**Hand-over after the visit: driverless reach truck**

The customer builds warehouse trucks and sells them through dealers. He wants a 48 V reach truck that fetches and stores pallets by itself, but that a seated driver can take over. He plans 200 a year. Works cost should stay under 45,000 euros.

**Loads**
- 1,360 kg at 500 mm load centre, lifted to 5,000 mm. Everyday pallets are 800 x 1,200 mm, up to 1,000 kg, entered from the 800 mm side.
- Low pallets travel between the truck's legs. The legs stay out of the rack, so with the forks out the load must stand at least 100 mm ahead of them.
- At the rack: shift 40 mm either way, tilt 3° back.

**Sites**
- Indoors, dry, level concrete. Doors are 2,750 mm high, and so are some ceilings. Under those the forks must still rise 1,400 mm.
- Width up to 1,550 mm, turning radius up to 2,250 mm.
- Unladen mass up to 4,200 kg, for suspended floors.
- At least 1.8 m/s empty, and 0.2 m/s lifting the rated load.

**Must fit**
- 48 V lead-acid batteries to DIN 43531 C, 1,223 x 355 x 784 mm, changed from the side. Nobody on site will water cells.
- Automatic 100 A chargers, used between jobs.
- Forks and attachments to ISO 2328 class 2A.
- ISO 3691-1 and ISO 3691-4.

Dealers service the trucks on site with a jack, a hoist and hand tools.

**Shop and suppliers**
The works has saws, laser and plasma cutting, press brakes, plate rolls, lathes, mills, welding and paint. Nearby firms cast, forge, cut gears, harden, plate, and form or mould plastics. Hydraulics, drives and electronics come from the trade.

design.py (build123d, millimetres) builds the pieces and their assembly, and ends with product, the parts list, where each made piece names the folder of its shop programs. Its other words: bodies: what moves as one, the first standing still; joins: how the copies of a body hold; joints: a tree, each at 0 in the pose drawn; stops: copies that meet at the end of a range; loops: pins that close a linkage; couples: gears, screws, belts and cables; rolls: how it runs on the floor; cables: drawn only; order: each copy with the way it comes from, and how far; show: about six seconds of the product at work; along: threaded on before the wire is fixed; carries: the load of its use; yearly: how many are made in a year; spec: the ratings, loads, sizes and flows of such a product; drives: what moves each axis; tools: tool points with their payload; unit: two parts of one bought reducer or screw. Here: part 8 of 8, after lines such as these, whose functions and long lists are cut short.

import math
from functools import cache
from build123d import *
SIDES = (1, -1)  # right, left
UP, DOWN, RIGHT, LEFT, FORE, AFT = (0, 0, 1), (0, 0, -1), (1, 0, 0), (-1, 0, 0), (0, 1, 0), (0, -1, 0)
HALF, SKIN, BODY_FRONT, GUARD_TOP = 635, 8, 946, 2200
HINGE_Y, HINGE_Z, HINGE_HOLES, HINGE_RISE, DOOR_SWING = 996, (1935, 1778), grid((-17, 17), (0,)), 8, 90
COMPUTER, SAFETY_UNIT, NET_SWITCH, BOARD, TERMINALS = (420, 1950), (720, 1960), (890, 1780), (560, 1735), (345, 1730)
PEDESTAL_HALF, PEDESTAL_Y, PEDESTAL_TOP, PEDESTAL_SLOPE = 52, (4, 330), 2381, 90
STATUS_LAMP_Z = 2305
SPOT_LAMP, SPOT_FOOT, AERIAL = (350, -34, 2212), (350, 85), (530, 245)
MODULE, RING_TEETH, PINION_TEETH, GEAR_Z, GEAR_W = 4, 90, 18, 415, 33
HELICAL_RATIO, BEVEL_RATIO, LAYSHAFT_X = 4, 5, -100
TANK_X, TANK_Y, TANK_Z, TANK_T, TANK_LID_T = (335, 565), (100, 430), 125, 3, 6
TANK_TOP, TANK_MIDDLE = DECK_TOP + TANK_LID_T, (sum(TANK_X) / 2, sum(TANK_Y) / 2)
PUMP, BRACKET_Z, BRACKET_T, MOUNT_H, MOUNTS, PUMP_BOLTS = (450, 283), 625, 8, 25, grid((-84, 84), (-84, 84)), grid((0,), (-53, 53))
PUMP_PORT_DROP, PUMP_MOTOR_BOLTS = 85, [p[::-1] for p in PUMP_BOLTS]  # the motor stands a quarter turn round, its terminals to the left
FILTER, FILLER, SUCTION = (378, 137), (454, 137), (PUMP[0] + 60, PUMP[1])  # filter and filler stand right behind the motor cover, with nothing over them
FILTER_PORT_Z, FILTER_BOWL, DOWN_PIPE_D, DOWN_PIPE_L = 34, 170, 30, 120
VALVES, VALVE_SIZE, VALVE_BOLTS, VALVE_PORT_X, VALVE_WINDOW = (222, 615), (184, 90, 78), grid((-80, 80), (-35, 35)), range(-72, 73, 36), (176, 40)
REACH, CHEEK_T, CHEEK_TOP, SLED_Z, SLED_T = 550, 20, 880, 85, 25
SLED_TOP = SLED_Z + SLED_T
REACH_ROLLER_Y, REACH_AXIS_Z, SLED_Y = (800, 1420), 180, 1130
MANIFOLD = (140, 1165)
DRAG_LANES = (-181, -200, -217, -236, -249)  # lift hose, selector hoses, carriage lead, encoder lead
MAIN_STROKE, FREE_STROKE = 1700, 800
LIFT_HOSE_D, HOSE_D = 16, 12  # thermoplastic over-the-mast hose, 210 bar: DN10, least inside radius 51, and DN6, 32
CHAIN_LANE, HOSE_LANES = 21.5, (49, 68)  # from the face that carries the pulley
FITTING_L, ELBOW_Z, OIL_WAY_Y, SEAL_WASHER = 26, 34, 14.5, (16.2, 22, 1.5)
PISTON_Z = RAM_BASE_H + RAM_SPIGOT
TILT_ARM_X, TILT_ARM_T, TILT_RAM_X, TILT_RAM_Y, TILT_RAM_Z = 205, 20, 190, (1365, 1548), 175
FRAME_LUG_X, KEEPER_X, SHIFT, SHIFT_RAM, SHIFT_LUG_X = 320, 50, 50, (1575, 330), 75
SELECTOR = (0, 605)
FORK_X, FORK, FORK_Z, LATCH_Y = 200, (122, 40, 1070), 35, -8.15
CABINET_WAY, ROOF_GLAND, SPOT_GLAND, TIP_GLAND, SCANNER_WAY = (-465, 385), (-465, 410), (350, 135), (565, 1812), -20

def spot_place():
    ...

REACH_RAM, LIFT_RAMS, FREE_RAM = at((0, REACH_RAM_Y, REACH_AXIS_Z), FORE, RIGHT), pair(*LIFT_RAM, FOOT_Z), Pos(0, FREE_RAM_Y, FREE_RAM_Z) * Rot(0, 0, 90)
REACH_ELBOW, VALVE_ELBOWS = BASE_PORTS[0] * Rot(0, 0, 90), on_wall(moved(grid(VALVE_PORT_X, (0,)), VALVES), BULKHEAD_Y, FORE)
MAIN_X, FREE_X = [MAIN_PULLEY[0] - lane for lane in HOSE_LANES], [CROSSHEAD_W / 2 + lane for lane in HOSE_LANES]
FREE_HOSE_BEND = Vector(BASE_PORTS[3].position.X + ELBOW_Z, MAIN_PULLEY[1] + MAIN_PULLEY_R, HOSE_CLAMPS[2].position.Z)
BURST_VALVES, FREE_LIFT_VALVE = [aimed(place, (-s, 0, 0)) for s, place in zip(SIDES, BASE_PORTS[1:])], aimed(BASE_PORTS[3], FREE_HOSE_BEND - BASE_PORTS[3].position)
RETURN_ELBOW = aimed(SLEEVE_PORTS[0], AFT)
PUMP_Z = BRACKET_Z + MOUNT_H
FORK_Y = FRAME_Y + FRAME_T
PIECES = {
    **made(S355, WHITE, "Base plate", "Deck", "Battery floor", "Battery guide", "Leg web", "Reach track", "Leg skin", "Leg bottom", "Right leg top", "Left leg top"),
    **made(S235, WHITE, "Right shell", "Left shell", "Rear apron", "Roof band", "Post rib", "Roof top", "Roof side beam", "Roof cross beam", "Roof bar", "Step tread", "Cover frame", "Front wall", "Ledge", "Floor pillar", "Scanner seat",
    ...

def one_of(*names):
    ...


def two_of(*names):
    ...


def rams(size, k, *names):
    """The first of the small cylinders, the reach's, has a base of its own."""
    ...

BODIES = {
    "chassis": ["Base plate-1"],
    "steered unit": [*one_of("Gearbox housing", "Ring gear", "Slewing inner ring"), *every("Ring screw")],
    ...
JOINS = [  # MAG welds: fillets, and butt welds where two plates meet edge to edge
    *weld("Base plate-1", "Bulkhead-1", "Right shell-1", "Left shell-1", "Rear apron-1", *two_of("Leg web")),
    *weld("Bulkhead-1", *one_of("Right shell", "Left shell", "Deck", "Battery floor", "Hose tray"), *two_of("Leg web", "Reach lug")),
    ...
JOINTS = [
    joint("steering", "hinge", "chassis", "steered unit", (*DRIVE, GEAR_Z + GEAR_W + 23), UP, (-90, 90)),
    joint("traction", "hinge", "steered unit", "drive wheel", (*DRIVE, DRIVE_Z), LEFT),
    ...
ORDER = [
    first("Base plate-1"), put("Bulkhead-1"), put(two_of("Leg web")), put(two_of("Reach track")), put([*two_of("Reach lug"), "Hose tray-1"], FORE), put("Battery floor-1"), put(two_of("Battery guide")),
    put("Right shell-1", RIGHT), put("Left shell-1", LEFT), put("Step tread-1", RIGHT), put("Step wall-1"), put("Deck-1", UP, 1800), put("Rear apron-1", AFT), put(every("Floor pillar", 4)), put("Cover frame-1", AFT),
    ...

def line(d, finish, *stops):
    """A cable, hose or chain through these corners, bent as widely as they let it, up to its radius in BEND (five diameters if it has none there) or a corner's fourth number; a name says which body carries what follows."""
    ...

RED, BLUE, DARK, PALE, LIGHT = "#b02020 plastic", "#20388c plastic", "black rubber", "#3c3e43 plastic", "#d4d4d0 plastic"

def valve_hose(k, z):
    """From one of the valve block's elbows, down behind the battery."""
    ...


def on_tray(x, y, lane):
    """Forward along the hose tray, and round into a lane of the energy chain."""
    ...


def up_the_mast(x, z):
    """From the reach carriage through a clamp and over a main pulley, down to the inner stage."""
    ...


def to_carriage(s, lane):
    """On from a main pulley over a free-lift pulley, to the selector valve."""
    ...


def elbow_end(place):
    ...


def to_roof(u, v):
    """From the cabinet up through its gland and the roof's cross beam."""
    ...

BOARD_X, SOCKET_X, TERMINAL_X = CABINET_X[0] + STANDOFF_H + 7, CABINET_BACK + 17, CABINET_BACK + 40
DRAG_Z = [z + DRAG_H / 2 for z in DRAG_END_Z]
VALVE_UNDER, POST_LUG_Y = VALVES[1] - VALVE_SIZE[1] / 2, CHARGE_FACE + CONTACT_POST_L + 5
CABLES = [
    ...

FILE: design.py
    line(5, DARK, (-530, 480, 2035), (-530, 480, 2071), *to_roof(-4, 4), (-380, 217, 2184), (300, 217, 2184), (AERIAL[0], 233, 2160), (*AERIAL, GUARD_TOP - 14)),
    line(5, DARK, (BOARD_X - 3, 580, BOARD[1] + 39), (-540, 580, 2071), (-461, 500, 2071), *to_roof(4, 4), (-12, 90, 2168), (-12, 90, STATUS_LAMP_Z), (0, PEDESTAL_Y[0] + 24, STATUS_LAMP_Z)),
    line(7, DARK, (BOARD_X - 2, 592, BOARD[1] + 39), (-520, 592, 2090), (-410, 520, 2090), (-410, 406, 2079), *to_roof(4, -4), (-380, 233, 2142), (*SPOT_GLAND, 2150), (*SPOT_GLAND, 2228), (SPOT_LAMP[0], 95, 2258), (SPOT_LAMP[0], 45, 2272), (SPOT_LAMP[0], 5, 2270), (spot_place() * Pos(0, 0, -44)).position),
    # Hoses: tank, pump, valve block, return filter; 28 l/min at the most
    line(30, DARK, (*SUCTION, TANK_Z + 15), (*SUCTION, PUMP_Z - PUMP_PORT_DROP - 30)),
    line(LIFT_HOSE_D, DARK, *[(x, PUMP[1], PUMP_Z - PUMP_PORT_DROP) for x in (PUMP[0] - 50, 300)], (300, 370, 510), (300, 460, 510), (300, 460, VALVE_UNDER)),
    line(LIFT_HOSE_D, DARK, (VALVES[0] + VALVE_SIZE[0] / 2, 434, 620), (FILTER[0], 434, 620), *[(FILTER[0], y, TANK_TOP + FILTER_PORT_Z) for y in (350, FILTER[1] + 34)]),
    # Reach, lift and free-lift cylinders
    line(LIFT_HOSE_D, DARK, *valve_hose(0, elbow_end(REACH_ELBOW).Z), elbow_end(REACH_ELBOW) + Vector(40, 0, 0), elbow_end(REACH_ELBOW)),
    line(HOSE_D, DARK, *valve_hose(1, REACH_AXIS_Z), (elbow_end(RETURN_ELBOW).X, 760, REACH_AXIS_Z), elbow_end(RETURN_ELBOW)),
    line(LIFT_HOSE_D, DARK, *valve_hose(2, DRAG_Z[0]), *on_tray(VALVES[0], 1040, 0), (DRAG_LANES[0], 1080, DRAG_Z[1]), *[(MANIFOLD[0] - 15, MANIFOLD[1], z) for z in (DRAG_Z[1], SLED_TOP + 50)]),
    *[line(HOSE_D, DARK, "reach carriage", *[(x, MANIFOLD[1], SLED_TOP + 20) for x in (MANIFOLD[0] + s * 30, s * 215)], elbow_end(valve) - Vector(s * 50, 0, 0), elbow_end(valve)) for s, valve in zip(SIDES, BURST_VALVES)],
    line(LIFT_HOSE_D, DARK, "reach carriage", *[(MANIFOLD[0] + 15, MANIFOLD[1], z) for z in (SLED_TOP + 50, 210)], *up_the_mast(MAIN_X[0], 300), (MAIN_X[0], FREE_HOSE_BEND.Y, FREE_HOSE_BEND.Z),
         FREE_HOSE_BEND, elbow_end(FREE_LIFT_VALVE)),
    # Pressure and return of the selector valve; tilt and side-shift cylinders
    *[line(HOSE_D, DARK, *valve_hose(k, DRAG_Z[0]), *on_tray(VALVES[0] + VALVE_PORT_X[k], y, k - 2), *way, *up_the_mast(s * MAIN_X[1], z), *to_carriage(s, HOSE_LANES[1]), (s * 98, 1534, SELECTOR[1] - 35))
      for s, k, y, z, way in ((1, 3, 1058, 420, [(DRAG_LANES[1], 1105, DRAG_Z[1])]), (-1, 4, 1072, DRAG_Z[1], []))],
    *[line(8, DARK, "carriage", (s * 110, 1535, z), (s * x, 1535, z), (s * x, 1535, turn), f"tilt barrel {k}", (s * TILT_RAM_X, y, turn), (s * TILT_RAM_X, y, TILT_RAM_Z + 30))
      for k, s in enumerate(SIDES, 1) for z, x, turn, y in ((590, 172, 410, 1400), (620, TILT_RAM_X, 380, 1465))],
    *[line(8, DARK, "carriage", (s * 72, 1522, SELECTOR[1] - 35), (s * 72, 1522, 405), "tilt frame", (x, SHIFT_RAM[0], 405), (x, SHIFT_RAM[0], SHIFT_RAM[1] + 30)) for s, x in zip(SIDES, (-30, -180))],
]


product = {
    "name": "Driverless reach truck",
    "yearly": 200,
    "pieces": PIECES,
    "bodies": BODIES,
    "joins": JOINS,
    "joints": JOINTS,
    "stops": [{"joint": name, "at": end, "between": pair_of} for name, size, k, stroke in (("reach", "Small", 1, REACH), ("main lift", "Small", 2, MAIN_STROKE), ("free lift", "Large", 1, FREE_STROKE))
              for end, pair_of in ((0, rams(size, k, "seal carrier", "base")), (stroke, rams(size, k, "piston", "gland")))]
             + [{"joint": "side shift", "at": s * SHIFT, "between": ["Shift rod-1", "Shift barrel-1"]} for s in SIDES]
             + [{"joint": "cabinet door", "at": 0, "between": ["Cabinet door-1", "Cabinet front-1"]}, {"joint": "cabinet door", "at": DOOR_SWING, "between": ["Hinge leaf-1", "Door hinge-1"]}],
    "loops": [{"between": [f"tilt rod {k}", "tilt frame"], "at": [s * TILT_RAM_X, TILT_RAM_Y[1], TILT_RAM_Z], "axis": list(RIGHT)} for k, s in enumerate(SIDES, 1)],
    "couples": [
        {"follows": "steering pinion", "drive": "steering", "ratio": -RING_TEETH / PINION_TEETH, "between": ["Steering pinion-1", "Ring gear-1"]},
        {"follows": "layshaft", "drive": "traction", "ratio": BEVEL_RATIO, "between": ["Gearbox layshaft-1", "Gearbox output-1"], "unit": True},
        {"follows": "traction rotor", "drive": "layshaft", "ratio": -HELICAL_RATIO, "between": ["Gearbox input-1", "Gearbox layshaft-1"], "unit": True},
        {"follows": "inner lift", "drive": "main lift", "ratio": 1, "cable": True},
        {"follows": "carriage", "drive": "free lift", "ratio": 2, "cable": True},
    ],
    "rolls": {"along": list(FORE), "wheels": [["traction", "Drive tyre-1"], ["right wheel", "Load tyre-1"], ["left wheel", "Load tyre-2"]], "driven_by": "traction"},
    # The rated load takes 86 bar at the free lift, which therefore moves first, and 100 bar at the main lift.
    # Lifts: 110 bar rated, 120 at their own relief. Reach: 150 and 180. Tilt and side shift: 120 and 140; greased, the laden shift takes 8.3 kN, and dry 13.
    # The hose-burst valves shut at 0.48 m/s of the forks in the main lift and 0.43 in the free lift; lowering runs at 0.3, and ISO 3691-1 allows 0.6.
    # The lift pressure sensor stops lifting at 110 % of the rated load, and lowering when the pressure falls as the chains go slack.
    # The main lift and the tilt have two cylinders each, of which one is named; a cylinder's "brake" is its load-holding valve
    "drives": [
        {"joint": "traction", "by": ["Traction stator-1", "Traction rotor-1"], "rated": 500, "peak": 1100, "speed": 670, "brake": True, "with": "steering"},
        {"joint": "steering", "by": ["Steering motor-1", "Steering shaft-1"], "rated": 700, "peak": 1200, "speed": 50},
        {"joint": "reach", "by": ["Reach barrel-1", "Reach rod-1"], "rated": 10600, "peak": 12700, "speed": 200, "brake": True},
        {"joint": "main lift", "by": ["Lift barrel-1", "Lift rod-1"], "rated": 43200, "peak": 47100, "speed": 120, "brake": True},
        {"joint": "free lift", "by": ["Free-lift barrel-1", "Free-lift rod-1"], "rated": 42300, "peak": 46200, "speed": 120, "brake": True},
        {"joint": "tilt", "by": ["Tilt barrel-1", "Tilt rod-1"], "rated": 13900, "peak": 16200, "speed": 3, "brake": True},
        {"joint": "side shift", "by": ["Shift barrel-1", "Shift rod-1"], "rated": 17700, "peak": 20600, "speed": 50, "brake": True},
    ],
    "tools": [{"on": "Fork-1", "at": [0, FORK_Y + FORK[1] + 500, FORK_Z + FORK[1]], "payload_kg": 1360}],  # the load centre lies between both forks
    "carries": [{"on": two_of("Fork"), "newtons": 13340}, {"on": ["Seat-1"], "newtons": 1000}],
    "cables": CABLES,
    "order": ORDER,
    "show": [
        {"move": {"traction": 200}, "seconds": 1},
        {"move": {"reach": REACH, "free lift": 150}, "seconds": 1},
        {"move": {"tilt": 3, "side shift": 40, "free lift": FREE_STROKE}, "seconds": 1.2},
        {"move": {"main lift": 1100, "side shift": 0}, "seconds": 1.2},
        {"move": {"main lift": 0, "reach": 0, "free lift": 200}, "seconds": 1.4},
        {"move": {"traction": 0}, "seconds": 1},
        {"move": {"steering": 60, "hand wheel": 180}, "seconds": 0.8},
    ],
    "spec": {
        "grams": 3300000,
        "volts": 48,
        "loads": [{"in": barrel, "bar": 180} for barrel in one_of("Lift barrel", "Free-lift barrel")],
        "flows": [{"of": "oil", "bar": 120, "in": list((FREE_LIFT_VALVE * Pos(0, 2 - FITTING_L, ELBOW_Z)).position), "out": list((FREE_RAM * Pos(0, OIL_WAY_Y, PISTON_Z - 2)).position), "bore": 8}],
    },
}
